**Kick-off: six-axis robot arm with floor stand and trimming tool**

Integrators who build trimming cells for foundries and moulders want one robot that carries a 20 kg tool or casting, and that we also deliver ready with an air-driven trimming spindle. They buy from our catalogue and set it up themselves. We plan 1,500 a year.

**What it must do**
- Carry 20 kg, its centre up to 60 mm in front of the tool flange and 80 mm off the flange axis.
- Reach 1,717 mm from the swivel axis to the wrist centre.
- Face every direction round the stand, with no dead sector.
- Lean 95° back and 120° forward of upright at the shoulder, bend the wrist 125° each way, and turn the tool 300° each way.
- Move the three main axes at 150°/s and the wrist axes at 350°/s.
- Return to a taught point within 0.1 mm at the flange.

**What it must fit**
- Tool flange to ISO 9409-1-40-4-M6.
- Robot foot with four M16 screws on a 335 mm square, so that it also fits stands already in the field.
- Floor space of 1,250 × 1,000 mm for the stand. The foot stands at least 180 mm above the floor, clear of swept chips.
- Robot up to 300 kg, everything together up to 550 kg.
- Three-phase 200 V, 2 kW on average; air at 6 bar.

**Conditions**
- Metal chips and dust, two shifts.
- Mechanical stops on the three main axes that hold the rated load at full speed (ISO 10218-1).
- The tool's air and cable can be renewed without opening the arm.

**Cost:** works cost of €13,000 without the control cabinet.

We machine, cut gears, grind, heat-treat, cut and fold plate, weld, paint and assemble in house. Our suppliers forge, extrude, mould plastics and rubber, cast in sand and in dies, lay up composites, and sell catalogue drive parts.

---

**1. What the load asks of each joint**

The payload's centre lies 130 + 60 = 190 mm from the bend axis and 80 mm off the flange axis.
- Twist: 196 N × 0.08 m = 16 N m.
- Bend and roll: 196 N × √(0.19² + 0.08²) m = 40 N m.
- Elbow: 196 N × 1.01 m = 198 N m. With the forearm's weight I estimate 350 N m.
- Shoulder: 196 N × 1.77 m = 347 N m. With the arm's weight I estimate about 1,000 N m.

The reach is 150 mm of shoulder offset, a 760 mm lower arm and √(795² + 140²) = 807 mm from elbow to wrist, together 1,717 mm.

**2. One-sided arm, motors at the joints**

A parallel link would let the elbow motor sit low, but its rods limit how far the arm leans both ways. A fork round the lower arm is stiffer, but it closes the outer end of the shoulder axis, where the cables must cross. So the lower arm hangs on one side of a tower and is carried by the reducer's own bearings.

Shoulder and elbow each have a motor in line with a 153:1 cycloidal reducer, its input gear on the motor shaft. Hollow reducers would take the cables through the middle, but would need an offset motor and another gear pair at each joint.

| Axis | Motor and ratio | Rated / peak at joint, after losses and the reducer's limit | Motor speed at rated joint speed |
|---|---|---|---|
| Swivel | 8.3 N m × 135.7 | 900 / 2,450 N m | 3,390 rpm at 150°/s |
| Shoulder | 11.5 N m × 153 | 1,400 / 3,600 N m | 3,825 rpm at 150°/s |
| Elbow | 3.2 N m × 153 | 390 / 1,030 N m | 3,825 rpm at 150°/s |
| Roll | 1.27 N m × 75 | 66 / 160 N m | 5,000 rpm at 400°/s |
| Bend | 1.27 N m × 75 | 51 / 127 N m | 5,000 rpm at 400°/s |
| Twist | 1.27 N m × 50 | 25 / 56 N m | 5,000 rpm at 600°/s |

At their limit of 5,000 rpm the motors could turn swivel and shoulder at 221 and 196°/s. The controller limits these and the elbow to the brief's 150°/s, so that their stops have less to catch.

Twelve M10 screws on a 160 mm circle hold the lower arm to its reducer. At 32 kN each and a friction of 0.15 they carry 12 × 32 kN × 0.15 × 0.08 m = 4,600 N m, above the 3,600 N m peak. In a hit on the stop the motor's rotor also loads this joint, through 153:1; that must be reckoned before release.

**3. A swivel without a dead sector**

The motors' cables enter through the base. I use a hollow reducer here, with a 54 mm bore through its cable tube. The motor stands 152.5 mm off the axis and drives through 26 and 96 teeth. A motor on the axis would save those gears and push the harness outside, among the chips.

A fixed stop post always costs a sector as wide as itself. Instead, a dog on the turret pushes a pivoting pawl on the base against one of two urethane buffers. The swivel then travels 180° each way and meets its stop half a degree later.

**4. Wrist motors behind the elbow**

Two 1.7 kg motors at the wrist would add 2 × 1.7 × 9.81 × 0.807 = 27 N m to an elbow that has only about 40 N m to spare. All three wrist motors therefore sit behind the elbow axis and help to balance the forearm. They are one type, which serves the cost.

- **Roll:** a belt of 24 to 36 teeth and a hollow 50:1 strain wave reducer turn the forearm.
- **Bend:** a second such belt turns a tube inside the forearm. A pair of 22-tooth mitre gears drives the reducer on the bend axis.
- **Twist:** a 10 mm shaft inside that tube drives mitre gears, three spur gears and a second mitre pair, then the last reducer.

The twist shaft runs at 5,000 rpm. Held only at its ends, 759 mm apart, it would whirl at about 2,100 rpm. A third needle bearing cuts the longest span to 388 mm: (π/2)(d/4)√(E/ρ)/L² gives about 8,000 rpm. To seat that bearing, the tube is made as two equal halves in a clamp coupling.

The forearm is scooped behind the wrist, so that it folds to 140°. The last reducer lies in front of its mitre gear, which puts the flange 130 mm from the bend axis. I accept that lever.

**5. Iron below, aluminium above**

Base and turret are ductile iron: they do not swing out, and they take the stop loads. Lower arm, elbow casing, forearm and wrist are A356. Iron at the lower arm's 9 mm wall would weigh 2.6 times as much and eat into the 300 kg.

**6. Robot cables inside, tool lines outside**

The harness rises through the swivel, crosses the shoulder and elbow axes in two covered ducts, and ends at the wrist motors. It is clamped on both sides of each joint, with about 570 mm free at shoulder and elbow. No wire passes the wrist, so none limits the twist.

Air and valve cable run in a conduit on a slotted rail on top of the elbow, and can be changed without opening the arm. The spindle hangs on an offset arm. A bush and a pin at the flange, and two dowels in each joint from there to the spindle, bring it back to its place after a change.

**7. The stand**

Welded plate 200 mm high carries a ground pad 11.6 mm thick. Dowels in the pad locate a replacement robot. Four feet with floor bolts and levelling screws stand out on two sides. A hit on the shoulder stop loads them most, reckoned here to the end of the buffer's stroke. The buffer takes an estimated 780 J over 15 mm, so it presses with 2 × 780 J / 0.015 m = 104 kN at 166 mm, which is 17 kN m. Along the diagonal that pulls one floor bolt with 17 / 2 × √(1/0.73² + 1/1.04²) = 14 kN, less 1 kN of weight. Feet of 10 mm plate would then be close to yield. These are of 15 mm, which cuts their bending stress to (10 / 15)² = 44%.

**Making it at 1,500 a year**

- Fifteen pieces are sand castings. The main ones have closed, cored rooms that do not suit a steel die, and for the covers a pattern costs far less than a die. They need draft and machining stock, and are machined at seats, joint faces and holes. Lower arm and elbow casing are heat-treated to T6 for stop loads.
- Plates are laser-cut. Rings, housings and the tool adapter are turned.
- The swivel gears are 42CrMo4, hobbed and induction-hardened. The small wrist gears are case-hardened 16MnCr5. Their teeth are smoothed by tumbling, not ground, which saves cost and asks for 0.16 mm of backlash in each mitre mesh.
- Bought: motors, reducers, bearings, belts, couplings, seals, buffers, connectors, air parts and the spindle.

**Assembly and service**

1. Fit the cable tube, swivel reducer and base under the turret, on an open stand.
2. Add the swivel motor, then the shoulder reducer, its motor and the lower arm.
3. On a bench, fit both reducers to the elbow casing, load the shafts into the forearm, build the wrist, and add belts and motors.
4. Bolt this upper arm on, fit ducts and harness, grease, and close the covers.
5. On site, set the robot on the stand's dowels and add rail, conduit and tool.

The belts are reached through a lid on the elbow. The battery board has a second plug, so a fresh cell goes in before the old one comes out.

**Check against the brief**

| Target | Verdict |
|---|---|
| 20 kg at the given offsets | Wrist drives met at rest: 40 N m, and about 3 for the wrist's own weight, of 51 at bend; 16 of 25 at twist. Elbow and shoulder to be tested; the elbow's estimated margin is a tenth |
| Reach 1,717 mm | Met |
| No dead sector | Met by the arm, ±180°; the tool's supply conduit is to be tested over that travel |
| Shoulder 95° back, 120° forward | Met; the stops stand half a degree beyond 107° and 120°. The corners of the stand's top plate leave the arm an estimated 8° beyond 120°, and a stop further on would let it strike the plate first. So a wide lug on the lower arm meets the forward buffer at 120.5°, and the buffer's stroke takes 15 / 166 rad = 5.2° more. Over the swivel's stop, at a swivel of about −158°, there is less room: the arm clears the pawl's pin by an estimated 11 mm at 120° and meets it at about 121.6° |
| Bend 125° | Bare flange met, 140°; with the trimming tool, missed at some twists. The longer post in the next row would have to cure this too |
| Tool 300° each way | Bare flange met, 360°. With the trimming tool, missed when the wrist is bent beyond about 65° either way: its hose holder meets the forearm. Its conduit is to be tested over that travel. Question to the buyer: must this tool turn fully at more bend? Holder and spindle would then need a longer post, which loads the wrist more |
| 150 and 350°/s | Swivel and shoulder met by ratio and the motors' limit of 5,000 rpm. Elbow and wrist motors need up to 4,460 rpm, when roll and bend turn together, to be tested; so are all axes with load |
| 0.1 mm | To be tested. Backlash in the twist gears gives about 2.3 arcmin at the flange, or 0.23 mm at the burr when the load reverses. At the flange the swivel gears give up to 0.08 mm at full reach and the bend gears 0.02 mm, which leaves nothing for the reducers. Where the load reverses, that predicts a miss: swivel and wrist gears then need less backlash |
| Flange and foot patterns | Met: four M6 on a 40 mm circle with a 50 mm spigot; four M16 on a 335 mm square |
| Stand 1,250 × 1,000 mm, foot 180 mm up | Met: 1,114 × 900 mm, 211.6 mm |
| 300 and 550 kg | Met: 269 and 492 kg |
| 200 V, 2 kW, air at 6 bar | Voltage met. Average power is an estimate, to be tested; so is the spindle, as the air lines lose an estimated 0.4 bar |
| Stops at full speed | Missed at the forward shoulder stop where the arm stands over the swivel's stop: it strikes the pawl's pin an estimated 1.1° after it meets the buffer, which is 3 mm of the 15 mm stroke. Elsewhere to be tested, at the limit of 150°/s. With rotors counted, buffers 20 mm high at the shoulder and 15 mm at the elbow would take an estimated 80 to 85% of 175 and 187°/s, so at least 0.8² = 64% of the energy. The limit leaves (150 / 175)² = 73% at the shoulder, which is too much for them, and (150 / 187)² = 64% at the elbow, which leaves no margin. So they are 30 and 20 mm high: at the same force they take 1.5 × 64 = 96% and 1.33 × 64 = 85%. On the swivel a longer stroke would let the dog slip past the pawl. There the limit alone must do: it leaves (150 / 197)² = 58%, and the buffers take an estimated 64% of the energy at 197°/s |
| Chips, dust, two shifts | To be tested; lip seals, O-rings and felt rings close the joints. The life of reducers, bearings and belts in two shifts is still to be reckoned |
| Tool lines from outside | Met: conduit, hoses and valve box all lie outside the castings |
| €13,000 | Not costed, which must be done before release. Served by one wrist motor type, sand castings and tumbled gears |

The conduit over the wrist is bent tighter than is usual at the ends of travel. In programs that go there often it is a wearing part. Its life there is to be tested; if it is too short, the 1,060 mm between front saddle and hose holder must grow.

**What holds up the release**

The lower arm must clear the pawl's pin to the end of the buffer's stroke. For that its front edge must be hollowed by about 30 mm, some 330 mm from the shoulder axis, and its strength there reckoned again; the model that follows does not have this. The stops must then pass their test with the rated load at 150°/s, and the screws between lower arm and reducer must be reckoned for such a hit. The return within 0.1 mm must be tested where the load reverses; if it is missed as predicted, swivel and wrist gears need less backlash than the model has. The works cost must be reckoned too. The buyer must also answer on the trimming tool's turn; the model that follows does not have the longer post.

design.py (build123d, millimetres) builds the pieces and their assembly, and ends with product, the parts list, where each made piece names the folder of its shop programs. Its other words: bodies: what moves as one, the first standing still; joins: how the copies of a body hold; joints: a tree, each at 0 in the pose drawn; stops: copies that meet at the end of a range; couples: gears, screws, belts and cables; followers: pushed along until they touch; order: each copy with the way it comes from, and how far; show: about six seconds of the product at work; stands: false if it is held, hung or bolted down; mounted: what a wall, door or bench holds; pushed: stays until it is moved on; yearly: how many are made in a year; spec: the ratings, loads, sizes and flows of such a product; drives: what moves each axis; tools: tool points with their payload; harnesses: wires and cables with their ends, holds and runs, cut to length; tolerances: datums, sizes and fits that matter, by piece. Part 1 of 6:

FILE: design.py
"""Six-axis handling robot, 20 kg at 1717 mm, on its plinth, with hose rail and trimming tool.

Axes: S swivel, L shoulder, U elbow, R roll, B bend, T twist.
"""
import math
from bisect import bisect
from collections import defaultdict, namedtuple
from functools import cache
from itertools import accumulate
from typing import NamedTuple

from build123d import *

X, Y, Z = Vector(1, 0, 0), Vector(0, 1, 0), Vector(0, 0, 1)
CUT, KEEP = Mode.SUBTRACT, Mode.INTERSECT
DRILL_POINT, JIG_POINT = 140, 118  # drills of the mill, and of the drill press


# ---------------------------------------------------------------- places and machined features
def point(way, level, across=(0, 0)):
    """The point at that level on an axis; across gives the other two coordinates, in x, y, z order."""
    a, b = across
    return Vector(level, a, b) if way.X else Vector(a, level, b) if way.Y else Vector(a, b, level)


def frame(way, level, across=(0, 0), x=None, turn=0):
    """The place of a piece whose own z points that way."""
    x = (Y if way.X else X) if x is None else x
    return Location(Plane(point(way, level, across), x_dir=x, z_dir=way)) * Rot(0, 0, turn)


def polar(radius, angle, centre=(0, 0)):
    return centre[0] + radius * math.cos(math.radians(angle)), centre[1] + radius * math.sin(math.radians(angle))


def in_plane(angle):
    return point(Y, 0, polar(1, angle))


def circle(d, angles, start=0, centre=(0, 0)):
    """A bolt circle: a number of even places, or a list of angles."""
    angles = [k * 360 / angles for k in range(angles)] if isinstance(angles, int) else angles
    return [polar(d / 2, start + a, centre) for a in angles]


def corners(a, b, centre=(0, 0)):
    return [(centre[0] + i * a / 2, centre[1] + j * b / 2) for i, j in ((-1, -1), (1, -1), (1, 1), (-1, 1))]


def groups(count, pitch):
    """Angles of three groups of screws, between a cycloidal reducer's cranks."""
    return [g + (k - (count - 1) / 2) * pitch for g in (30, 150, 270) for k in range(count)]


def carried(place, p):
    return (place * Pos(Vector(p))).position


def pointed(place, way):
    return carried(place, way) - place.position


class Holes(NamedTuple):
    """Holes entered at points on a face that looks along way. kind: drill, tap, ream, pin (reamed to its floor in a jig) or flat (a spot face)."""
    way: Vector
    points: list
    d: float
    depth: float
    kind: str = "drill"
    tip: float = DRILL_POINT

    def within(self, place):
        back = place.inverse()
        return self._replace(way=pointed(back, self.way), points=[carried(back, p) for p in self.points])


def holes(way, level, spots, d, depth, kind="drill"):
    return Holes(way, [point(way, level, s) for s in spots], d, depth, kind)


def radial(axis, level, radius, angle, centre=(0, 0)):
    """The place on a drum about that axis; its z points outward."""
    return Location(Plane(point(axis, level, polar(radius, angle, centre)), x_dir=axis, z_dir=point(axis, 0, polar(1, angle))))


def hole_at(place, d, depth, kind="drill"):
    return Holes(pointed(place, Z), [place.position], d, depth, kind, JIG_POINT)


LEAD_IN, RING_LEAD_IN = (0.6, 0.6), (1.1, 3)  # wide, deep: at 45 degrees, and at 20 where an O-ring slides in
Seat = namedtuple("Seat", "way level across d depth cored lead", defaults=[LEAD_IN])  # a bored seat with a lead-in, opened from the cored size
Slot = namedtuple("Slot", "way at width length depth")  # milled out of a drilled hole, along the piece
Faced = namedtuple("Faced", "way level")  # all of a casting that lies at this level is milled flat
BackFaced = namedtuple("BackFaced", "way level inner outer")  # the far side of a flange, milled flat between two diameters by a cutter that reaches round its rim

PIPE = 13.16  # ISO 228 G1/4
PITCH = {3: 0.5, 4: 0.7, 5: 0.8, 6: 1, 8: 1.25, 10: 1.5, 12: 1.75, 16: 2, PIPE: 1.337}  # ISO 261 coarse
CLEARANCE = {3: 3.4, 4: 4.5, 5: 5.5, 6: 6.6, 8: 9, 10: 11, 12: 13.5, 16: 18}  # ISO 273
HEAD = {3: 5.5, 4: 7, 5: 8.5, 6: 10, 8: 13, 10: 16, 12: 18, 16: 24}  # ISO 4762
HEX_KEY = {3: 2.5, 4: 3, 5: 4, 6: 5, 8: 6, 10: 8, 12: 10, 16: 14}


class Bolts(NamedTuple):
    """Cap screws whose heads look along way; their threads begin at level, grip below the heads."""
    way: Vector
    level: float
    spots: list
    m: int
    length: int
    grip: float

    def at(self, lift):
        return [point(self.way, self.level, s) + self.way * lift for s in self.spots]

    def tapped(self, depth=None):
        return Holes(self.way, self.at(0), self.m, depth or self.length - self.grip + 2 * PITCH[self.m], "tap")

    def clear(self, depth=None):
        return Holes(self.way, self.at(self.grip), CLEARANCE[self.m], depth or self.grip)

    def clear_from_joint(self):
        return Holes(-self.way, self.at(0), CLEARANCE[self.m], self.grip + 1)

    def spot_faces(self, depth, d=None):
        return Holes(self.way, self.at(self.grip + depth), d or HEAD[self.m] + 2, depth, "flat")


# ---------------------------------------------------------------- skeleton and pose
SHOULDER_AT = (150, 505)  # forward of the swivel axis, above the mounting face
LOWER_ARM, ELBOW_RISE, FOREARM, FLANGE_OUT = 760, 140, 795, 130
POSE = {"S": 90, "L": -35, "U": -37, "R": 0, "B": 88, "T": 0}
RANGE = {"S": (-180, 180), "L": (-107, 120), "U": (-78, 148), "R": (-200, 200), "B": (-140, 140), "T": (-360, 360)}
DRAFT, EDGE = 1.5, 0.5
PILOT_PLAY, WIDE_PLAY = 0.04, 0.12  # off a spigot: in an H7 seat, in a large one that centres no input gear
PRESS, DRIVE_FIT, PIN_SLIP = 0.01, 0.04, 0.05  # on a shaft in a bearing or gear; on a bush that is driven in; on the hole that slips over a dowel
SLIP, RACE_FIT, CUP_FIT = 0.02, 0.005, 0.015  # a bearing ring that slides in; off a shaft under needles, h6; off the seat of a drawn cup, N6
LIGHT_PRESS = 0.005  # on a shaft in a small, fast bearing, k5

# ---------------------------------------------------------------- what the main axes share
Buffer = namedtuple("Buffer", "d high m stud")
SWIVEL_BUFFER, BUFFER, ELBOW_BUFFER = Buffer(63, 40, 10, 20), Buffer(50, 30, 8, 16), Buffer(30, 20, 8, 12)
OVERRUN = 0.5  # degrees from the controller's limit to the buffer
CARRIER_DOWEL, ARM_WASHER = (10, 24), (10.5, 20, 2)  # the dowel clocks a link on its reducer; ISO 7089 M10, 300 HV
VENT, VENT_WAY, VENT_RECESS, PORT = 10, 5, 1.5, 6  # grease outlets of the cycloidal reducers; plugged ports of the wrist
ZERO_PIN, SPARE = (6, 7), (6, 8)  # reamed holes for the zeroing gauge; screws that blank the threads for a user's fittings


def buffer_place(buffer, y, radius, angle, sense, centre=(0, 0)):
    """The foot of a buffer whose face lies in the radial plane at that angle, and looks round in that sense."""
    way = in_plane(angle + 90 * sense)
    return Location(Plane(point(Y, y, polar(radius, angle, centre)) - way * buffer.high, x_dir=in_plane(angle), z_dir=way))


def buffer_thread(buffer, place):
    return hole_at(place, buffer.m, buffer.stud + 2 * PITCH[buffer.m], "tap")


def plugged_way(place, m, depth):
    """A grease way with the thread for its plug or nipple."""
    return [hole_at(place * Pos(0, 0, 1), m - PITCH[m], depth + 1), hole_at(place * Pos(0, 0, 1), m, m + 1 + 2 * PITCH[m], "tap")]


def zero_hole(place):
    """One on each side of a joint: a gauge with two pins goes into both when the axis stands at zero."""
    return hole_at(place * Pos(0, 0, 1), ZERO_PIN[0], ZERO_PIN[1] + 1, "pin")


def spare_threads(places, depth=SPARE[1]):
    return [hole_at(place, SPARE[0], depth + 2 * PITCH[SPARE[0]], "tap") for place in places]


# ---------------------------------------------------------------- plinth
PLINTH, PLINTH_H, PLINTH_Y, PLINTH_TOP_T, PLINTH_T, PLINTH_INSET = 900, 200, 35, 20, 10, 8
PAD, PAD_Y, PAD_T = (410, 662), 139, 11.6  # ground flat from 12 plate
ANCHOR, ANCHOR_T, ANCHOR_PITCH, GUSSET, GUSSET_PITCH = (115, 140), 15, 730, (105, 100), 105
ANCHOR_HOLE_AT, LEVELLER_AT = (78, 0), (32, 0)

MOUNT = Pos(0, 0, PLINTH_H + PAD_T)  # base and turret
IN_TURRET = Pos(SHOULDER_AT[0], 0, SHOULDER_AT[1])
ARM = MOUNT * IN_TURRET * Rot(0, POSE["L"], 0)
ELBOW = ARM * Pos(0, 0, LOWER_ARM) * Rot(0, -POSE["U"], 0)
FORE = ELBOW * Pos(FOREARM, 0, ELBOW_RISE)  # origin at the wrist centre
WRIST = FORE * Rot(0, POSE["B"], 0)
FLANGE = WRIST * Rot(POSE["T"], 0, 0)
ARM_TOP, ROLL_AXIS = (0, LOWER_ARM), (0, ELBOW_RISE)

# ---------------------------------------------------------------- bought drives
Motor = namedtuple("Motor", "side length flange pilot pcd m shaft reach key sockets")  # sockets: power, encoder behind the face
S_MOTOR = Motor(130, 195, 12, 110, 145, 8, 22, 40, 6, (150, 150))
L_MOTOR = Motor(130, 235, 12, 110, 145, 8, 22, 40, 6, (165, 165))
U_MOTOR = Motor(100, 180, 10, 80, 100, 6, 22, 40, 6, (95, 120))  # IEC 60072 flange FF100
W_MOTOR = Motor(60, 136, 6, 50, 70, 5, 14, 30, 5, (98, 116))
ROUND_SOCKET_OUT, ROUND_SOCKET_SIDE, FLAT_SOCKET_OUT = 17, 20, 10

Cycloid = namedtuple("Cycloid", "od pilot carrier flange_from flange_to length bore sun")  # from the output face
S_GEAR = Cycloid(250, 199, 170, 23, 48, 64, 71, 80)
L_GEAR = Cycloid(244, 200, 184, 22, 47, 72, 32, 26)
U_GEAR = Cycloid(190, 160, 135, 20, 44, 57, 32, 26)
CASE_BACK, MOTOR_OFF, CARRIER_SEAT = 4, 53, 3  # case behind the output face; motor face behind the carrier; pilot depth
CASE_FLOOR, CASE_ROOM = 5, 2  # the cast floor round a carrier, from the output face; room beside the case in the relief that is milled there
O_RING_CORD, O_RING_GROOVE = 3, (4, 2.3)
O_RING, CASE_O_RING = {"S": 105, "L": 125, "U": 70}, {"S": 194, "L": 195, "U": 155}  # bores: on the output face, round the pilot of the case
CASE_GROOVE_AT, FLANGE_CORD, FLANGE_GROOVE = 6, 2, (2.7, 1.5)  # behind the flange; O-rings in a recess round a pilot
WRIST_CORD, WRIST_GROOVE = 1.5, (2, 1.1)  # the same in the wrist

# ---------------------------------------------------------------- base and swivel
FOOT, FOOT_T, FOOT_CORNER, FOOT_PITCH = 375, 25, 16, 335
FOOT_DOWELS, FOOT_DOWEL = [(s * FOOT_PITCH / 2, s * 110) for s in (-1, 1)], (12, 24)  # a robot that is exchanged stands where the old one stood
DRUM_D, DRUM_H, DRUM_BORE = 330, 160, 302
NOSE_BLOCK, NOSE_SCOOP = (290, 184, 100), 62
CONNECTOR_BOX, BASE_WALL, CONNECTOR_WINDOW, CONNECTOR_Z = (264, 385, 150), 9, (212, 96), 76
SHELF_Z, SHELF_HOLE, S_OUT = 100, 92, 120
WASHER = (17, 30, 3)  # ISO 7089 M16
FOOT_BOLTS = Bolts(Z, -PAD_T, corners(FOOT_PITCH, FOOT_PITCH), 16, 60, PAD_T + FOOT_T - 1 + WASHER[2])
S_PLACE = frame(Z, S_OUT)
RING_Z, RING_T, RING_D, RING_PILOT = S_OUT + S_GEAR.flange_to, 24, 298, 250
S_CARRIER_BOLTS = Bolts(-Z, S_OUT, circle(140, groups(3, 22)), 12, 40, S_OUT - SHELF_Z - 1)
S_DOWEL_AT, S_VENT_R, S_VENT_ANGLE, S_VENT_O_RING = polar(70, 90), 74, 330, 9
S_CASE_BOLTS = Bolts(-Z, RING_Z, circle(230, 12), 10, 40, S_GEAR.flange_to - S_GEAR.flange_from)
RING_BOLTS = Bolts(-Z, RING_Z + RING_T, circle(276, 8, 22.5), 12, 40, RING_T)
S_MODULE, WHEEL_TEETH, PINION_TEETH, S_BACKLASH = 2.5, 96, 26, 0.2
WHEEL_Z, WHEEL_W, WHEEL_WEB, WHEEL_BORE = 208, 22, 10, 76
WHEEL_BOLTS = Bolts(Z, WHEEL_Z, circle(96, 6), 6, 20, WHEEL_WEB)
S_MOTOR_AT, S_MOTOR_Z = (0, S_MODULE * (WHEEL_TEETH + PINION_TEETH) / 2), 353
PINION_Z, PINION_BEARING_Z, WELL_BORE = WHEEL_Z - 1, 270, 75
CEILING_Z, CEILING_T, TUBE_D, TUBE_BORE, TUBE_FLANGE, TUBE_Z = 240, 10, 60, 54, 100, 116
TUBE_BOLTS = Bolts(-Z, CEILING_Z, circle(82, 3), 5, 12, 5)
CONNECTOR_PLATE, PANEL_T = (246, 130), 6
CONNECTOR_BOLTS = Bolts(Y, CONNECTOR_BOX[1], corners(228, 112, (0, CONNECTOR_Z)), 5, 16, PANEL_T)
Socket = namedtuple("Socket", "at cut holes")  # heavy-duty bulkhead housings of sizes 24B and 10B
SOCKETS = {"Base socket": Socket((-42, 47), (112, 35), (130, 32)), "Signal socket": Socket((-62, 105), (65, 35), (83, 32))}
SOCKET_BOLTS = Bolts(Y, CONNECTOR_BOX[1] + PANEL_T, [p for socket in SOCKETS.values() for p in corners(*socket.holes, socket.at)], 4, 8, 4)
BOARD, BOARD_HOLES, BOARD_AT, STANDOFF = (70, 44, 1.6), (62, 36), (58, 98), 8
BOARD_BOLTS = Bolts(-Y, CONNECTOR_BOX[1] - STANDOFF, corners(*BOARD_HOLES, BOARD_AT), 3, 6, BOARD[2])
BATTERY, BATTERY_AT, EARTH_AT = (17, 50), (62, 44), (4, 98)
CLIP_W, CLIP_T, CLIP_TAB, CLIP_REACH = 12, 2.3, 2, 7.5  # P-clips: band, band with liner, legs, screw beside the loop
TRUNK_D, ARM_BUNDLE_D, CLIP_SPACER = 19, 14, 10
BASE_CLIP = Bolts(-Z, 58, [(TRUNK_D / 2 + CLIP_REACH, 200)], 5, 8, CLIP_TAB)
BASE_EARTH = Bolts(-Z, BASE_CLIP.level, [(-92, 225)], 5, 8, 1)  # on a bare spot face
# The turret's dog pushes a pawl aside until this lies on a buffer, so that the swivel stops beyond half a turn each way
DOG_R, DOG_W, DOG_H, DOG_ROOT = 245, 36, 22, (150, 72, 54)  # radius, width and height of its tip; the same of its root
PAWL_AT, PAWL_Z, PAWL_T, PAWL_L, PAWL_R, PAWL_BORE = (0, 350), CONNECTOR_BOX[2] + 2, 64, 136, (32, 14), 36
PAWL_TAPER = math.degrees(math.asin((PAWL_R[0] - PAWL_R[1]) / PAWL_L))
TO_DOG = Vector(DOG_W / 2, DOG_R).rotate(Axis.Z, -OVERRUN) - Vector(PAWL_AT)  # from the pawl's pin to the corner that pushes it
PAWL_SWING = round(TO_DOG.get_angle(-Y) + math.degrees(math.asin(PAWL_R[0] / TO_DOG.length)) - PAWL_TAPER, 1)
PAWL_SPIGOT, PAWL_NOSE = (30, 36), (108, 28)  # to pass under the turret, its back falls from there to that height
S_BUFFER_AT, S_CHEEK = (84, 33), (76, 30)  # the buffer: along the pawl, above its sole
S_ANVIL = (118, 133, 9, 26)  # from, to, proud of the cheek, high: it meets the pawl's tip while this still stands 10 in the dog's way
S_STOPS = {s: Pos(*PAWL_AT, PAWL_Z) * Rot(0, 0, s * (PAWL_SWING - PAWL_TAPER)) * Pos(s * (PAWL_R[0] + SWIVEL_BUFFER.high), 0) for s in (-1, 1)}
S_BUFFERS = [place * frame(-s * X, 0, (-S_BUFFER_AT[0], S_BUFFER_AT[1]), x=Z) for s, place in S_STOPS.items()]
BASE_SPARES, JACK_SCREW = [frame(-X, -131, (274, 57))], Bolts(Z, FOOT_T, [(-170, -78)], 12, 20, 0)  # it lifts the foot off its round dowel

# ---------------------------------------------------------------- turret and shoulder
UPRIGHT = Plane(origin=(0, 0, 0), x_dir=(0, 0, 1), z_dir=(0, 1, 0))  # rows: z, x from, x to, y from, y to, fullness, parting
DECK_Z, FLOOR_Z, STEP_X, TURRET_WALL = 350, 326, -72, 9
SKIRT_Z, SKIRT_D, SKIRT_H, FLARE = 164, 380, 14, [(488, 224), (620, 232)]  # the flare, as diameters and heights, passes over the swivel's stop
TURRET_REAR, TURRET_Y, REAR_CORNER_R, DECK_EDGE = -177, (-180, 252), 56, 7
TURRET_FRONT = [(SKIRT_Z, 180, 172), (222, 170, 160), (DECK_Z, 98, 72)]  # height, x, radius of its corners
CREASE_Y, FLANK_LEAN, SOLE_RISE, FACET_X, FACET_FALL = -150, 22, 20, -74, 15  # flank and facet run on over the cable duct, whose sole rises outward
GEAR_ROOM_D, WELL_D, POCKET_Z, CORNER_POCKETS = 284, 98, 204, [((-200, -50), (-200, 260)), ((-50, 140), (80, 260))]
TOWER_FACE, TOWER_D, TOWER_WEB = -28, 272, (-25, 38)
TOWER_OUTLINE = [(-96, 300), (-96, 500), (-52, 500), (-40, 512), (60, 540), (250, 500), (262, 420), (236, 340), (160, 232), (100, 232)]
POST_PAD, POST_STEP, EYE_AT, EYE_Z = (-72, 470, 44, 54), (-66, 424, 40, 70), (-73, 4), 503
L_OUT = TOWER_FACE - L_GEAR.flange_to
L_MOTOR_Y, L_MOTOR_WALL = L_OUT + L_GEAR.length + MOTOR_OFF, 22
L_PLACE = frame(Y, L_OUT)
L_CASE_BOLTS = Bolts(-Y, TOWER_FACE, circle(222, 16, centre=SHOULDER_AT), 10, 40, L_GEAR.flange_to - L_GEAR.flange_from)
STOP_R, STOP_Y, LUG_HALF = 166, (-31, -76), 31  # so wide that the arm is caught ahead of the plinth's top
ABUTMENT_Y = -74.5  # the side of the buffers' abutment, which the lower arm passes when it leans far forward
LUG_ANGLE = 90 + sum(RANGE["L"]) / 2  # the lower arm's lug is uppermost in the middle of the travel
L_BUFFERS = [buffer_place(BUFFER, sum(STOP_Y) / 2, STOP_R, LUG_ANGLE - end - s * (LUG_HALF + OVERRUN), s, SHOULDER_AT) for end, s in zip(RANGE["L"], (-1, 1))]
TURRET_SPARES = [frame(Z, DECK_Z, (-158, -20)), radial(Y, 0, 0, 105.6, (-12, 520))]
GROMMET_AT, GROMMET = (-34, 66), (13, 22, 28)
TIE_BAR, TIE_SPUR, TIE_OFF, TURRET_TIE = 12, 9, 14, (-102, -104)  # cast bars with spurs for cable ties
DUCT_Y, DUCT_T, COVER_WALL, CABLE_WAY = (TURRET_Y[0], -200, -260), 8, 5, 68  # on the turret, inner side, outer side
DUCT_R, DUCT_INLET, DUCT_SOLE, DUCT_ANKLE, DUCT_KNEE, COVER_CROWN = 48, (-88, 288), 224, (-16, 282), (184, 434), 22
DUCT_SCOOP = (38, 115, 24, 6)  # in its inner side: from, to along its upper edge, wide, deep
DUCT_BOLTS = Bolts(-Y, DUCT_Y[0], [(-127, 254), (-130, 311), (-50, 254)], 6, 40, DUCT_Y[0] - DUCT_Y[1] + DUCT_T)
DUCT_COVER_BOLTS = Bolts(-Y, DUCT_Y[1] - DUCT_T, [(-9, 262), (76, 342), (164, 409)], 6, 20, 12)

# ---------------------------------------------------------------- lower arm
ARM_PARTING, ARM_WALL = -160, 9
ARM_ROWS = [(*row, (6, 4.5), ARM_PARTING) for row in [
    (0, -44, 44, -190, -84), (60, -62, 68, -192, -76), (120, -66, 103, -195, -77), (190, -58, 126, -203, -86), (260, -46, 135, -219, -97),
    (360, -32, 139, -230, -102), (470, -30, 142, -232, -111), (560, -42, 130, -232, -118), (640, -60, 109, -232, -121), (700, -66, 84, -230, -124), (LOWER_ARM, -62, 62, -224, -128)]]
BOSS_D, BOSS_Y, HUB_D, HUB_Y = 276, (-30, -101), 104, -197
TOP_D, TOP_Y, CROWN_D, CROWN_Y, CAP_D, CAP_Y, CAP_OPENING = 212, (-118, -206), 170, -248, 148, -238, 120
LUG_R, LUG_Y = 192, (STOP_Y[0], -95)  # the stop lug runs on past the thin skirt into the boss's web and the arm's wall
HUB_SEAL, HUB_GAP = (CABLE_WAY + 14, 94, 5), 4  # felt rings close the gaps between the arm's hubs and the ducts
L_CARRIER_BOLTS = Bolts(-Y, L_OUT, circle(160, groups(4, 17)), 10, 45, L_OUT - BOSS_Y[1] - 1 + ARM_WASHER[2])  # 10.9, at 32 kN each
CASING_FACE = -116
U_OUT = CASING_FACE - U_GEAR.flange_to
U_CARRIER_BOLTS = Bolts(-Y, U_OUT, circle(98, groups(3, 27), 180, ARM_TOP), 10, 30, 15 + ARM_WASHER[2])
L_DOWEL_AT, U_DOWEL_AT = polar(80, 210), polar(52, 150, ARM_TOP)
CAP_BOLTS = Bolts(-Y, CAP_Y, circle(134, 4, 0, ARM_TOP), 5, 12, 5)
HATCH, HATCH_AT, HATCH_Y, HATCH_RIM = (96, 180), (50, 352), -95, 16
HATCH_BOLTS = Bolts(Y, HATCH_Y, corners(HATCH[0] - HATCH_RIM, 110, HATCH_AT), 4, 8, 2)
ARM_TIES, ARM_TIE_Y = (310, 400), -150
ARM_EARTH = Bolts(Y, HATCH_Y - 10, [(HATCH_AT[0], 290)], 5, 8, 1)  # on a bare spot face under the hatch
ARM_PLUG = Bolts(-X, -34, [(-150, 452)], 8, 12, 0)

# ---------------------------------------------------------------- elbow
CASING_W, CASING_X, CASING_TOP, CASING_R, CASING_WALL = 208, (-60, 57), 205, 14, 7
BARREL_D, BARREL_END, BARREL_MOUTH, COLLAR_D = 212, 108, 180, 226
NECK_D, NECK_END = (128, 148), 290
U_PLACE = frame(Y, U_OUT)
U_MOTOR_Y, U_MOTOR_TURN, U_MOTOR_WALL = U_OUT + U_GEAR.length + MOTOR_OFF, 155, 18
U_CASE_BOLTS = Bolts(-Y, CASING_FACE, circle(175, 12), 8, 40, U_GEAR.flange_to - U_GEAR.flange_from)
U_STOP_R, U_STOP_Y, U_ANVILS, ANVIL_BACK = 131, (-119, -151), (324, 236), 30  # a dog on the casing carries two buffers, which meet these faces of the lower arm
U_BUFFERS = [buffer_place(ELBOW_BUFFER, sum(U_STOP_Y) / 2, U_STOP_R, anvil - end - s * OVERRUN, s) for anvil, end, s in zip(U_ANVILS, RANGE["U"], (-1, 1))]
CASING_SPARES = [radial(Y, -109, COLLAR_D / 2, angle) for angle in (118, 256)]
MOTOR_CAP_H = 30
MOTOR_CAP_BOLTS = Bolts(Y, BARREL_END, circle(193, 6), 5, 16, 6)
REAR_X, REAR_Z, REAR_BEVEL = -210, (-2, 202), 46
REAR_WALL, REAR_GAP, REAR_SEAL = 4, 2, 3  # a sponge strip closes the gap round the barrel
REAR_TOP_BOLTS = Bolts(-X, CASING_X[0], [(-89, 187), (89, 187)], 6, 65, 52)
REAR_LOW_BOLTS = Bolts(-X, -116, [(-86, 17), (86, 17)], 6, 20, 10)
MOTOR_PLATE_X, MOTOR_PLATE_T, BELL_L = -4, 6, 47
MOTOR_PLATE_BOLTS = Bolts(-X, MOTOR_PLATE_X + MOTOR_PLATE_T, [(s * y, z) for y, z in ((36, 101), (17, 181.5)) for s in (-1, 1)], 6, 20, MOTOR_PLATE_T)
MOTOR_PLATE_DOWELS, PLATE_DOWEL = [(0, 181.5), (50, 100)], (5, 12)  # they hold the middle motor on the roll axis
BELT_PITCH, BELT_TEETH, BELT_W, BELT_CENTRES, PULLEY_TEETH = 5, 56, 10, 64.3, (24, 36)  # HTD 5M
BELT_BACK, BELT_LAND, BELT_TOOTH = 1.17, 0.57, [(0.5, 1.9), (1, 1.55), (1.3, 0.95), (1.5, 0)]
PULLEY_W, PULLEY_HUB, B_BELT_X, R_BELT_X = 13, 8, 11.5, 26
BULKHEAD_X = (46, 58)
BELT_LID, BELT_LID_AT, BELT_WINDOW = (102, 152), (-3, 14), (88, 128)  # opens over both belts and the coupling
BELT_LID_BOLTS = Bolts(Z, CASING_TOP, corners(70, 140, BELT_LID_AT), 4, 8, 2)
LEG_AT, LEG_D, LEG_Y, EAR_D = (138, 145), 102, (-135, -255, -304), 22
LEG_BOLTS = Bolts(-Y, LEG_Y[0], circle(124, [0, 75, 150], centre=LEG_AT), 6, 20, 10)
LEG_ANGLE = math.degrees(math.atan2(LEG_AT[1], LEG_AT[0]))
ELBOW_COVER_BOLTS = Bolts(-Y, LEG_Y[1] - DUCT_T, [polar(-44, LEG_ANGLE), polar(44, LEG_ANGLE + 60, LEG_AT), polar(44, LEG_ANGLE - 80, LEG_AT),
                                                   *circle(88, 2, LEG_ANGLE + 90, polar(80, LEG_ANGLE))], 5, 35, 27)

# ---------------------------------------------------------------- forearm and wrist, from the wrist centre
R_FACE, R_LENGTH, R_OD, R_HUB, R_SPIGOT = NECK_END - FOREARM, 55, 147, 112, 70
ROOT_X, ROOT_T, FOREARM_WALL = R_FACE + R_LENGTH, 11, 6
R_HUB_BOLTS = Bolts(X, R_FACE, circle(88, 8, 22.5), 6, 60, R_LENGTH - 10)
ROOT_BOLTS = Bolts(X, ROOT_X, circle(135, 12, 15), 5, 20, ROOT_T)
ROOT_FACE, ROOT_STEP = BackFaced(-X, ROOT_X + ROOT_T, 124, R_OD + 7), (2, 6)  # the seat of their heads; height and chamfer of the step that it leaves round the cone
FOREARM_ROWS = [(ROOT_X + 5, -61, 61, -61, 61, 2, 0), (-410, -54, 54, -54, 54, 2, 0), (-350, -47, 47, -47, 47, 2, 0), (-250, -42, 42, -42, 42, 2, 0),
                (-150, -39, 37, -38, 38, 2.3, 0), (-90, -41, 36, -34, 34, 3.2, 0), (-35, -41, 36, -27, 27, 4, 0), (-10, -41, 36, -27, 27, 4, 0)]
HEAD_D, HEAD_Y, NOSE_X, WINDOW_D, SHAFT_WAY = 80, (-42, 37), 30, 48, 24
B_RING_D, B_RING_Y, B_BODY, B_OD, B_HUB, B_SEAT, B_LENGTH, B_COVER_H = 156, (-44, -90), 92, 115, 78, -78, 48, 26
B_HUB_BOLTS = Bolts(-Y, HEAD_Y[0], circle(63, [s * a for a in (47, 85, 123, 161) for s in (1, -1)]), 5, 50, B_LENGTH - 8)
B_RING_BOLTS = Bolts(-Y, B_SEAT, circle(104, 12, 15), 4, 16, 9)
B_COVER_BOLTS = Bolts(-Y, B_RING_Y[1], circle(134, 4, 45), 4, 12, 5)
B_ZERO_AT = (-64, 0)  # with the cover off, a pin goes through the wrist's ring into the forearm
LAY_X, LAY_R, WRIST_GAP = 64, 21, 3  # the lay shaft of the twist train, its barrel, and the least gap between raw cast faces
WRIST_NECK = (52, 60)  # it ties the bridge to the reducer's ring: where it begins, how high it is
JOWL_ROWS = [(20, -86, -48, -70, 70, 5, 0), (45, -89, -43, -66, 66, 4.5, 0), (70, -89.5, -24, -59, 59, 3.6, 0), (88, -86, 14, -53, 53, 2.7, 0),
             (106, -75, 38, -49.5, 49.5, 2.2, 0), (124, -49, 42, -46, 46, 2, 0)]
CHEEK_R, CHEEK_Y, SIDE_COVER_Y, SIDE_POCKET_Y, SPUR_ROOM_R = (43, 25), (HEAD_Y[1] + WRIST_GAP, 53), 75, 68, 19
SIDE_BOLTS = Bolts(Y, CHEEK_Y[1], [(x, s * z) for x, z in ((-33, 19), (1, 38), (42, 26), (75, 21.5)) for s in (-1, 1)], 3, 16, 10)
SIDE_EAR = 5  # round the two screws beside the lay shaft
SIDE_DOWELS, DOWEL = [(20, -32), (20, 32)], (3, 10)
CARTRIDGE_D, JOURNAL_D, LAY_COLLAR = 32, 50, 39  # the side cover traps the collar of the lay shaft housing
LAY_ROOM = Seat(-Y, CHEEK_Y[1], (LAY_X, 0), 36, SIDE_POCKET_Y - CHEEK_Y[1], 32, (0.3, 0.3))  # bored in the cover: it clears the lay shaft's gear, and its rim lies on the collar
CARTRIDGE_BOLTS = Bolts(Y, HEAD_Y[1], circle(42, 4, 45), 3, 20, CHEEK_Y[1] - HEAD_Y[1] - 1)
T_OD, T_LENGTH, T_PILOT, T_SPIGOT, T_HUB, T_CAM = 85, 37, 68, 7, 66, 61  # the twist unit; its length counts from the end of its spigot
T_SEAT, T_NECK, BRIDGE_D = 89, 76, 92
WRIST_NOSE, NOSE_BORE = [(104, 97), (100, FLANGE_OUT - 3)], T_OD + 2  # diameter and place of its shoulder, and of its mouth
T_OUT = T_SEAT - T_SPIGOT + T_LENGTH
T_RING_BOLTS = Bolts(X, T_SEAT, circle(78, [s * a for a in (30, 62, 118, 150) for s in (1, -1)]), 3, 35, T_OUT - T_SEAT - 1)
T_ROOM_X = LAY_X + 5.5  # floor of the last mitre's room, where the generator's second bearing lies
FLANGE_BOLTS, FLANGE_D = Bolts(X, T_OUT, circle(58, 8, 22.5), 3, 8, 2), 68  # their heads are sunk
FLANGE_PILOT, FLANGE_SPIGOT, FLANGE_RECESS, FLANGE_PCD, FLANGE_PIN, FLANGE_T = 50, 6, 25, 40, 6, 13  # ISO 9409-1-40-4-M6: spigot h8, recess and pin hole H7
Mitre = namedtuple("Mitre", "teeth face bore hub front back")  # front of the gear, back of its shim: from the apex
# Backlash is that of a mesh, half of it off each gear; a mitre is set to it by the shim that is picked for it.
MITRE_MODULE, MITRE_BACKLASH, SHIM, SHIM_D = 2, 0.16, 0.5, {10: 16, 20: 26}  # DIN 988
BEND_MITRE, TWIST_MITRE = Mitre(22, 8, 20, 27, 18.2, 31), Mitre(14, 5.5, 10, 19, 11.8, 21)
SPUR_MODULE, SPUR_TEETH, SPUR_W, SPUR_HUB, SPUR_BACKLASH = 1, 32, 8, 4.5, 0.08
KEY, KEY_L, LONG_KEY_L, KEY_SUNK, KEY_ROOM = 3, 8, 16, 1.8, 1.4  # DIN 6885
SET_SCREW = (4, 5)  # ISO 4026
SLEEVE_D, SLEEVE_X = (35, 25), (19, NECK_END + 20)  # from the elbow axis
BEND_TUBE_D, BEND_TUBE_X = (20, 13), (-3 - FOREARM, -TWIST_MITRE.back - 1)
MUFF, MUFF_SCREW_OFF, ACCESS_PLUG = (40, 44), 14, 8  # a clamp coupling joins the halves; a key reaches its front screw through a plug in the forearm
COLLAR = (28.5, 5.5)  # bore, length: locked by a set screw, it holds the bend tube's bearing against its shoulder
TWIST_SHAFT_D, TWIST_SHAFT_X = 10, (-15 - FOREARM, -TWIST_MITRE.front)
COUPLING, CLAMP_OFF, CLAMP_SLIT, END_PLAY = (32, 38, 12), 11.5, 1, 0.2  # diameter, length, length of a hub
BEARING = {"6208": (40, 80, 18), "6807": (35, 47, 7), "6810": (50, 65, 7), "6804": (20, 32, 7), "6800": (10, 19, 5), "686": (6, 13, 5)}
BEARING_SEAT = {size: d + SLIP if size in ("6208", "6804", "6810") else d - PRESS for size, (_, d, _) in BEARING.items()}  # no ring is pressed through the balls
CARTRIDGE_SEAT = BEARING["6800"][1] + SLIP
NEEDLE = {"HK1014": (10, 14, 14), "HK2016": (20, 26, 16)}
CHEEK_SEAL, TUBE_SEAL, SHAFT_SEAL = (JOURNAL_D, 62, 5), (BEND_TUBE_D[0], 28, 4), (TWIST_SHAFT_D, 14, 3)  # lip seals of the wrist

# ---------------------------------------------------------------- hose rail and tool
RAIL, RAIL_X, RAIL_Y, RAIL_SLOT = 40, (-170, 400), -84, (8, 20, 4.3, 12)  # slot: mouth, width, lip, depth
RAIL_Z, RAIL_BORE = CASING_TOP + RAIL / 2, 6.8
RAIL_BOLTS = Bolts(Z, CASING_TOP, [(-20, RAIL_Y), (34, RAIL_Y)], 6, 40, RAIL - RAIL_SLOT[3])
BOX_PLATE_X, BOX_PLATE_TOP, PLATE_T = (-96, 52), 368, 3
BOX_PLATE_BOLTS = Bolts(-Y, RAIL_Y - RAIL / 2 + RAIL_SLOT[2], [(-78, RAIL_Z), (34, RAIL_Z)], 6, 14, RAIL_SLOT[2] + PLATE_T)
BOX_FACE = RAIL_Y - RAIL / 2 - PLATE_T
VALVE_BOX, VALVE_BOX_AT, REGULATOR_AT = (98, 80, 36), (-34, 334), (38, 272)
BOX_BOLTS = Bolts(Y, BOX_FACE, [(VALVE_BOX_AT[0] + s * 36, 352) for s in (-1, 1)], 4, 8, PLATE_T)
REGULATOR_BOLTS = Bolts(Y, BOX_FACE, [(REGULATOR_AT[0], REGULATOR_AT[1] + s * 10) for s in (-1, 1)], 4, 8, PLATE_T)
HOSE_D, HOSE_AT, SADDLE, SADDLES_X = 48, (-66, 287), (62, 74, 24), (-70, 240, 386)
TOOL_HOSE_D = 39  # the more supple conduit that follows the wrist
IN_SADDLE, SADDLE_DIP = (HOSE_AT[0] - RAIL_Y, HOSE_AT[1] - CASING_TOP - RAIL), 7  # the front saddle leads the conduit down to the wrist
TIE_MOUNT, TIE_MOUNT_STUD = (26, 12, 28), Bolts(-X, REAR_X, [(66, 100)], 5, 6, 0)  # holds the conduit off the rear cover
TIE_TURN, TIE_LEAN = 44, 14  # the conduit leaves it to the far side and forward
SADDLE_BOLTS = Bolts(Z, CASING_TOP + RAIL - RAIL_SLOT[2], [(x - 22, RAIL_Y) for x in SADDLES_X], 6, 20, RAIL_SLOT[2] + 9)
ADAPTER_D, ADAPTER_X = 112, (FLANGE_OUT, 142)
TOOL_PLATE = (ADAPTER_D, 10)
TOOL_BOLTS = Bolts(X, FLANGE_OUT, circle(FLANGE_PCD, 4, 45), 6, 14, 5.5)
TOOL_PLATE_BOLTS = Bolts(X, ADAPTER_X[1], circle(70, 4, 45), 5, 20, TOOL_PLATE[1])
POST, POST_L, POST_PCD, TOOL_ARM = 36, 62, 22, (285, 50, 25)
POST_X = ADAPTER_X[1] + TOOL_PLATE[1]
POST_TOP_BOLTS = Bolts(-X, POST_X, circle(POST_PCD, 4), 5, 20, TOOL_PLATE[1])
POST_LOW_BOLTS = Bolts(X, POST_X + POST_L, circle(POST_PCD, 4), 5, 35, TOOL_ARM[2])
ADAPTER_DOWELS, POST_TOP_DOWELS, POST_LOW_DOWELS = circle(70, 2, 90), circle(32, 2, 45), circle(32, 2, -45)  # two dowels in each joint of the tool
SPINDLE_Y, SPINDLE, SPINDLE_X = -225, (90, 76, 70), POST_X + POST_L / 2  # clamp block: high, long, wide
SPINDLE_BOLTS, SPINDLE_DOWELS = Bolts(X, POST_X + POST_L, corners(56, 26, (SPINDLE_Y, 0)), 5, 35, TOOL_ARM[2]), circle(56, 2, 0, (SPINDLE_Y, 0))
SPINDLE_NECK, SPINDLE_HEAD, SILENCER = (56, 56, 34), (58, 60, 42), (58, 110)  # high, wide, long; diameter, length
GUIDE_RING, BURR_OUT = (38, 52, 8), 8  # bore, diameter, width: it runs along the work, and the burr stands out of it by the depth of the cut
NOSE_SPIGOT = GUIDE_RING[0] - 0.2  # the ring slides on it, and a set screw locks it
BRACKET_T = 6
BRACKET_BOLTS = Bolts(Z, SPINDLE[2] / 2, [(POST_X + POST_L - 11, SPINDLE_Y + s * 22) for s in (-1, 1)], 6, 20, BRACKET_T)
HOLDER, HOLDER_AT, HOLDER_R = (86, 82, 62), (-20, -274), 22  # high, wide, thick
SLEEVE_AT, SLEEVE_AIM, HOLDER_SLEEVE = (-6, 2, -30), (8, 10), (64, 52)  # the conduit leaves it upward and inward by these angles; diameter, length
HOLDER_BOLTS = Bolts(Z, SPINDLE[2] / 2, [(HOLDER_AT[0] + 35, HOLDER_AT[1] + y) for y in (8, 34)], 6, 20, BRACKET_T)


def motor_bolts(motor, way, level, centre, length, turn=0, packing=0):
    return Bolts(way, level, circle(motor.pcd, 4, 45 + turn, centre), motor.m, length, motor.flange + packing)


R_MOTOR_AT, B_MOTOR_AT = (-BELT_CENTRES, ELBOW_RISE), (BELT_CENTRES, ELBOW_RISE)
S_MOTOR_BOLTS = motor_bolts(S_MOTOR, Z, S_MOTOR_Z, S_MOTOR_AT, 25)
L_MOTOR_BOLTS = motor_bolts(L_MOTOR, Y, L_MOTOR_Y, SHOULDER_AT, 25)
U_MOTOR_BOLTS = motor_bolts(U_MOTOR, Y, U_MOTOR_Y, (0, 0), 20, U_MOTOR_TURN)
# Each belt is led on and gauged through the lid, and tensioned by sliding its motor: M4 screws in the 5.5 holes of its flange give 0.75 each way
MOTOR_WASHER, MOTOR_SLOT = (4.3, 9, 0.8), (W_MOTOR.pilot + 2.4, W_MOTOR.pilot + 0.6)  # captive on its screw
R_MOTOR_BOLTS, B_MOTOR_BOLTS = (motor_bolts(W_MOTOR._replace(m=4), -X, MOTOR_PLATE_X, at, 12, packing=MOTOR_WASHER[2]) for at in (R_MOTOR_AT, B_MOTOR_AT))
T_MOTOR_BOLTS = motor_bolts(W_MOTOR, -X, MOTOR_PLATE_X, ROLL_AXIS, 60, packing=BELL_L)
# Grease goes into each cycloidal reducer on the motor's side, and drives the old out by a plugged way behind the output face
S_GREASE = Bolts(X, 174, [(62, 229)], 6, 6, 0)
L_GREASE = Bolts(Y, L_MOTOR_Y, circle(164, 1, centre=SHOULDER_AT), 6, 6, 0)
U_GREASE = radial(Y, -85, BARREL_D / 2, 300)
S_VENT, L_VENT, U_VENT = radial(Z, 110, DRUM_D / 2 - 1, S_VENT_ANGLE), radial(Y, -87, BOSS_D / 2, 330), radial(Y, U_OUT - 8.5, TOP_D / 2 + 1, 30, ARM_TOP)
L_VENT_R, U_VENT_R = 54, 28
# Inlet and outlet of each gear room in the wrist; the flush plugs are changed for a nipple at a service. All rooms are filled to half, which leaves air for the grease to swell into
HEAD_PORTS = [frame(s * Z, s * (HEAD_D / 2 - 1), (0, s * 10)) for s in (-1, 1)]
SPUR_PORTS = [frame(Y, SIDE_COVER_Y, (x, 0)) for x in (-23, LAY_X + 10)]
TWIST_PORTS = [frame(s * Z, s * 32, (T_ROOM_X + 6, 0)) for s in (-1, 1)]


# ---------------------------------------------------------------- lofted bodies
def outline_at(x, y0, y1, z0, z1, n, mid, slope, side):
    """The outline across X at x: y0 to y1 wide at height mid, z0 to z1 high. n: 2 an ellipse, 3 full, 6 nearly square; (above, below) if they differ. Both halves lean in from mid by slope, the draft."""
    y, half, edges = (y0 + y1) / 2, (y1 - y0) / 2, []
    for high, power in zip((z1 - mid, z0 - mid), n if isinstance(n, tuple) else (n, n)):
        if abs(high) < 1e-6:
            edges.append(Edge.make_line((x, y1, mid), (x, y0, mid)))
            continue
        lean = min(slope * abs(high), 0.6 * half)
        turns = [k * math.pi / 400 for k in range(401)]
        rise = [abs(math.sin(t)) ** (2 / power) if 0 < k < 400 else 0 for k, t in enumerate(turns)]
        fine = [Vector(x, y + (half - lean * r) * math.copysign(abs(math.cos(t)) ** (2 / power), math.cos(t)), mid + high * r) for t, r in zip(turns, rise)]
        run = [0, *accumulate((b - a).length for a, b in zip(fine, fine[1:]))]
        spots = [(bisect(run, s := run[-1] * k / 12) - 1, s) for k in range(1, 12)]
        points = [fine[0], *(fine[i] + (fine[i + 1] - fine[i]) * ((s - run[i]) / (run[i + 1] - run[i])) for i, s in spots), fine[-1]]
        ways = [Vector(0, -lean, way * high).normalized() * (run[-1] / 12) for way in (1, -1)]
        edges.append(Edge.make_spline(points, ways, parameters=list(range(13)), scale=False))
    return Wire([edges[side < 0], Edge.make_line((x, y0, mid), (x, y1, mid))] if side else edges)


def rounded(s, depth, how):
    """Rows that close the end s over depth: a "dome", a barrel about "y" or "z" (which narrows at its tip, for draft), or "flat" with an edge of that radius."""
    x, y0, y1, z0, z1, n, mid = s
    y, out = (y0 + y1) / 2, []
    for f in (0.12, 0.2, 0.3, 0.4, 0.5, 0.6, 0.7, 0.8, 0.87, 0.93, 0.97, 0.99, 1):
        fy, fz = {"dome": (f, f), "y": (1, f), "z": (f, 1 - (1 - f) ** 4 * 1.3), "flat": (1, 1)}[how]
        edge = abs(depth) * (1 - f) * (how == "flat")
        out.append((x + depth * (1 - math.sqrt(1 - f * f)), y + (y0 - y) * fy + edge, y + (y1 - y) * fy - edge, mid + (z0 - mid) * fz + edge, mid + (z1 - mid) * fz - edge, n, mid))
    return out


def even(rows):
    """Rows at even steps, on curves that pass through the given ones and never overshoot them: a loft through uneven sections bulges."""
    flat = [(*r[:5], *(r[5] if isinstance(r[5], tuple) else (r[5], r[5])), r[6]) for r in rows]
    steps = [math.hypot(b[0] - a[0], max(abs(v - u) for u, v in zip(a[1:5], b[1:5]))) for a, b in zip(flat, flat[1:])]
    rates = [[(v - u) / h for u, v in zip(a, b)] for a, b, h in zip(flat, flat[1:], steps)]
    slopes = [rates[0], *([2 * p * q / (p + q) if p * q > 0 else 0 for p, q in zip(a, b)] for a, b in zip(rates, rates[1:])), rates[-1]]
    out, count = [], min(max(round(sum(steps) / 15), 20), 40)
    for i in range(count):
        s, k = i * sum(steps) / (count - 1), 0
        while k < len(steps) - 1 and s > steps[k]:
            s, k = s - steps[k], k + 1
        t, h = s / steps[k], steps[k]
        r = [(1 + 2 * t) * (1 - t) ** 2 * a + t * (1 - t) ** 2 * h * p + t * t * (3 - 2 * t) * b + t * t * (t - 1) * h * q for a, b, p, q in zip(flat[k], flat[k + 1], slopes[k], slopes[k + 1])]
        out.append((*r[:5], (r[5], r[6]), r[7]))
    return out


def laid(rows, wall, start, end, past):
    rows = [(*r[:5], r[5] if len(r) > 5 else 2.5, r[6] if len(r) > 6 else (r[3] + r[4]) / 2) for r in rows]
    if wall:
        slope = lambda k, i: (rows[min(k + 1, len(rows) - 1)][i] - rows[max(k - 1, 0)][i]) / (rows[min(k + 1, len(rows) - 1)][0] - rows[max(k - 1, 0)][0])
        rows = [(r[0], *(r[i] + wall * math.hypot(1, slope(k, i)) * (1 if i % 2 else -1) for i in range(1, 5)), *r[5:]) for k, r in enumerate(rows)]
    for way, how in ((1, start), (-1, end)):
        first, rest = (rows[0], rows[1:]) if way > 0 else (rows[-1], rows[-2::-1])
        first = (first[0] + way * (wall if how else -past * bool(wall)), *first[1:])
        rows = ((rounded(first, way * max(how[0] - wall, 1), how[1]) if how else [first]) + rest)[::way]
    return even(rows)

def body(rows, wall=0.0, start=None, end=None, side=0, past=1.0, draft=1.5, at=Plane.XY):
    """A smooth solid along X through rows (x, y0, y1, z0, z1, n, mid); n and mid may be left off; mid = z0 (a flat bottom) is for solid bodies with square or dome ends only.
    start, end: (depth, "dome", "y", "z" or "flat") closes that end inside the first or last x, round or with an edge radius, and the next row lies further in than depth; None cuts it square and leaves it open.
    With wall: the room inside, which runs past an open end. side: 1 or -1 gives only what lies above or below mid; a room then reaches 1 past it, so that a half shell is the one less the other. at: where X, Y and Z lie."""
    rows = [(*r[:6], r[6] - side * bool(wall)) for r in laid(rows, wall, start, end, past)]
    near = [(rows[max(k - 1, 0)], rows[min(k + 1, len(rows) - 1)]) for k in range(len(rows))]
    steep = [min(math.hypot(1, max(abs(b[1] - a[1]), abs(b[2] - a[2])) / (b[0] - a[0])), 4) for a, b in near]
    return Solid.make_loft([at * outline_at(*r, math.tan(math.radians(draft)) * s, side) for r, s in zip(rows, steep)])


# ---------------------------------------------------------------- features that many pieces share
def revolved(profile, place=Location(), rounds=()):
    """A solid of revolution from (diameter, height) corners; rounds: (corner number, radius)."""
    with BuildPart() as part:
        with BuildSketch(Plane.XZ) as half:
            Polygon(*[(d / 2, z) for d, z in profile], align=None)
            for k, radius in rounds:
                fillet(half.vertices().sort_by_distance((profile[k][0] / 2, profile[k][1], 0))[0], radius)
        revolve(axis=Axis.Z)
    return part.part.moved(place)


def steps(start, *lands):
    """Corners of a stepped diameter: each land is (diameter, where it ends)."""
    ends = [start, *(z for _, z in lands)]
    return [(d, z) for (d, _), a, b in zip(lands, ends, ends[1:]) for z in (a, b)]


def lathed(outside, inside=None, edge=EDGE):
    """The closed profile of a turned piece, with its square outer corners chamfered. Both sides run upward."""
    inside = inside or [(0, outside[0][1]), (0, outside[-1][1])]
    loop, profile = [Vector(d / 2, z) for d, z in outside + inside[::-1]], []
    for before, here, after in zip(loop[-1:] + loop, loop, loop[1:] + loop[:1]):
        a, b = here - before, after - here
        square = a.normalized().cross(b.normalized()).Z > 0.99 and here.X > 0 and min(a.length, b.length) > 2.2 * edge > 0
        profile += [here - a.normalized() * edge, here + b.normalized() * edge] if square else [here]
    return [(round(2 * p.X, 3), round(p.Y, 3)) for p in profile]


def rod(way, d, start, end, across=(0, 0)):
    a, b = point(way, start, across), point(way, end, across)
    return Solid.make_cylinder(d / 2, (b - a).length, Plane(a, z_dir=b - a))


def boss(way, d, start, end, across=(0, 0)):
    """A round boss, d across at its end, with draft."""
    a, b = point(way, start, across), point(way, end, across)
    return Solid.make_cone(d / 2 + (b - a).length * math.tan(math.radians(DRAFT)), d / 2, (b - a).length, Plane(a, z_dir=b - a))


def block(xs, ys, zs, radius=0):
    with BuildPart() as part:
        with Locations([tuple(sum(span) / 2 for span in (xs, ys, zs))]):
            Box(*(abs(b - a) for a, b in (xs, ys, zs)))
        if radius:
            fillet(part.edges(), radius)
    return part.part


def both(width, centre=0):
    return centre - width / 2, centre + width / 2


def prism(sketch, way, start, end, draft=0, crown=0):
    """A sketch, drawn in the other two coordinates, extruded along an axis; crown rounds its far edge."""
    plane = Plane.YZ.offset(start) if way.X else Plane.XZ.offset(-start) if way.Y else Plane.XY.offset(start)
    run = point(way, end) - point(way, start)
    with BuildPart() as part:
        with BuildSketch(plane):
            add(sketch)
        extrude(amount=run.dot(plane.z_dir))
        if draft:
            sides = [f for f in part.faces() if abs(f.normal_at().dot(way)) < 0.5]
            add(part.solid().draft(sides, Plane(point(way, start), z_dir=run), draft), mode=Mode.REPLACE)
        if crown:
            fillet(part.faces().sort_by(Axis((0, 0, 0), run))[-1].outer_wire().edges(), crown)
    return part.part


def rounded_box(size, radius, centre=(0, 0)):
    with BuildSketch() as sketch:
        with Locations(centre):
            RectangleRounded(*size[:2], radius)
    return sketch.sketch


def rounded_polygon(spots, radius=0):
    area = sum(a[0] * b[1] - a[1] * b[0] for a, b in zip(spots, spots[1:] + spots[:1]))
    with BuildSketch() as sketch:
        Polygon(*(spots if area > 0 else spots[::-1]), align=None)
        if radius:
            fillet(sketch.vertices(), radius)
    return sketch.sketch


def filleted(spots, inset=0):
    """A polygon of (x, y, radius) corners, given anticlockwise; inset moves its sides inward."""
    loop = [Vector(x, y) for x, y, _ in spots]
    inward = [Z.cross(b - a).normalized() for a, b in zip(loop[-1:] + loop, loop + loop[:1])]
    loop = [p + (m + n) * inset / (1 + m.dot(n)) for p, m, n in zip(loop, inward, inward[1:])]
    with BuildSketch() as sketch:
        Polygon(*loop, align=None)
        for corner, (*_, radius) in zip(loop, spots):
            if radius:
                fillet(sketch.vertices().sort_by_distance(corner)[0], radius)
    return sketch.sketch


def link(a, ra, b, rb):
    """Two circles and their common tangents."""
    way = math.degrees(math.atan2(b[1] - a[1], b[0] - a[0]))
    side = math.degrees(math.acos((ra - rb) / math.dist(a, b)))
    with BuildSketch() as sketch:
        with BuildLine():
            ThreePointArc(polar(ra, way + side, a), polar(-ra, way, a), polar(ra, way - side, a))
            Line(polar(ra, way - side, a), polar(rb, way - side, b))
            ThreePointArc(polar(rb, way - side, b), polar(rb, way, b), polar(rb, way + side, b))
            Line(polar(rb, way + side, b), polar(ra, way + side, a))
        make_face()
    return sketch.sketch


def drilled(feature):
    """Diameter and depth of the drill that goes ahead of a tap or reamer."""
    if feature.kind == "tap":
        return round(feature.d - PITCH[feature.d] + 0.001, 1), feature.depth + 2 * PITCH[feature.d]
    return (round(20 * feature.d) / 20 - 0.2, feature.depth + (feature.kind == "ream")) if feature.kind in ("ream", "pin") else (feature.d, feature.depth)


def machine(*features):
    """Cuts holes and seats into the piece being built."""
    for f in features:
        if isinstance(f, Holes):
            d, depth = drilled(f)
            tip = 0 if f.kind == "flat" else d / 2 / math.tan(math.radians(f.tip / 2))
            pilot = [(d, -f.depth), (d, -depth)] if depth > f.depth else []
            tool = revolved([(0, 0), (f.d, 0), (f.d, -f.depth), *pilot, (0, -depth - tip)])
            add([tool.moved(Location(Plane(p, z_dir=f.way))) for p in f.points], mode=CUT)
        elif isinstance(f, Seat):
            add(revolved([(0, 0), (f.d + 2 * f.lead[0], 0), (f.d, -f.lead[1]), (f.d, -f.depth), (0, -f.depth)], frame(f.way, f.level, f.across)), mode=CUT)


def o_ring_recess(way, level, across, pilot, cored):
    return Seat(way, level, across, pilot + 2 * FLANGE_GROOVE[0], FLANGE_GROOVE[1], cored)


def case_relief(way, level, across, gear, cored=0):
    """Round the seat of a carrier whose face lies at that level: the reducer's case turns close over this floor."""
    return Seat(way, level + CASE_FLOOR, across, gear.pilot + 2 * CASE_ROOM, CASE_FLOOR - CARRIER_SEAT, cored)


def sealed_seat(way, level, pilot, depth):
    """A pilot's seat in the wrist, and the recess for the O-ring at its mouth."""
    (wide, deep), lead = WRIST_GROOVE, (0.3, 0.3)
    return Seat(way, level - sum(way) * deep, (0, 0), pilot, depth - deep, 0, lead), Seat(way, level, (0, 0), pilot + 2 * wide, deep, min(pilot, 45), lead)


def half_tooth(module, teeth, backlash, radius):
    """Half the angle that a 20 degree involute tooth fills at this radius, in degrees."""
    involute, pressure = lambda a: math.tan(a) - a, math.radians(20)
    base = module * teeth / 2 * math.cos(pressure)
    return math.degrees((math.pi / 2 - backlash / 2 / module) / teeth + involute(pressure) - involute(math.acos(min(base / radius, 1))))
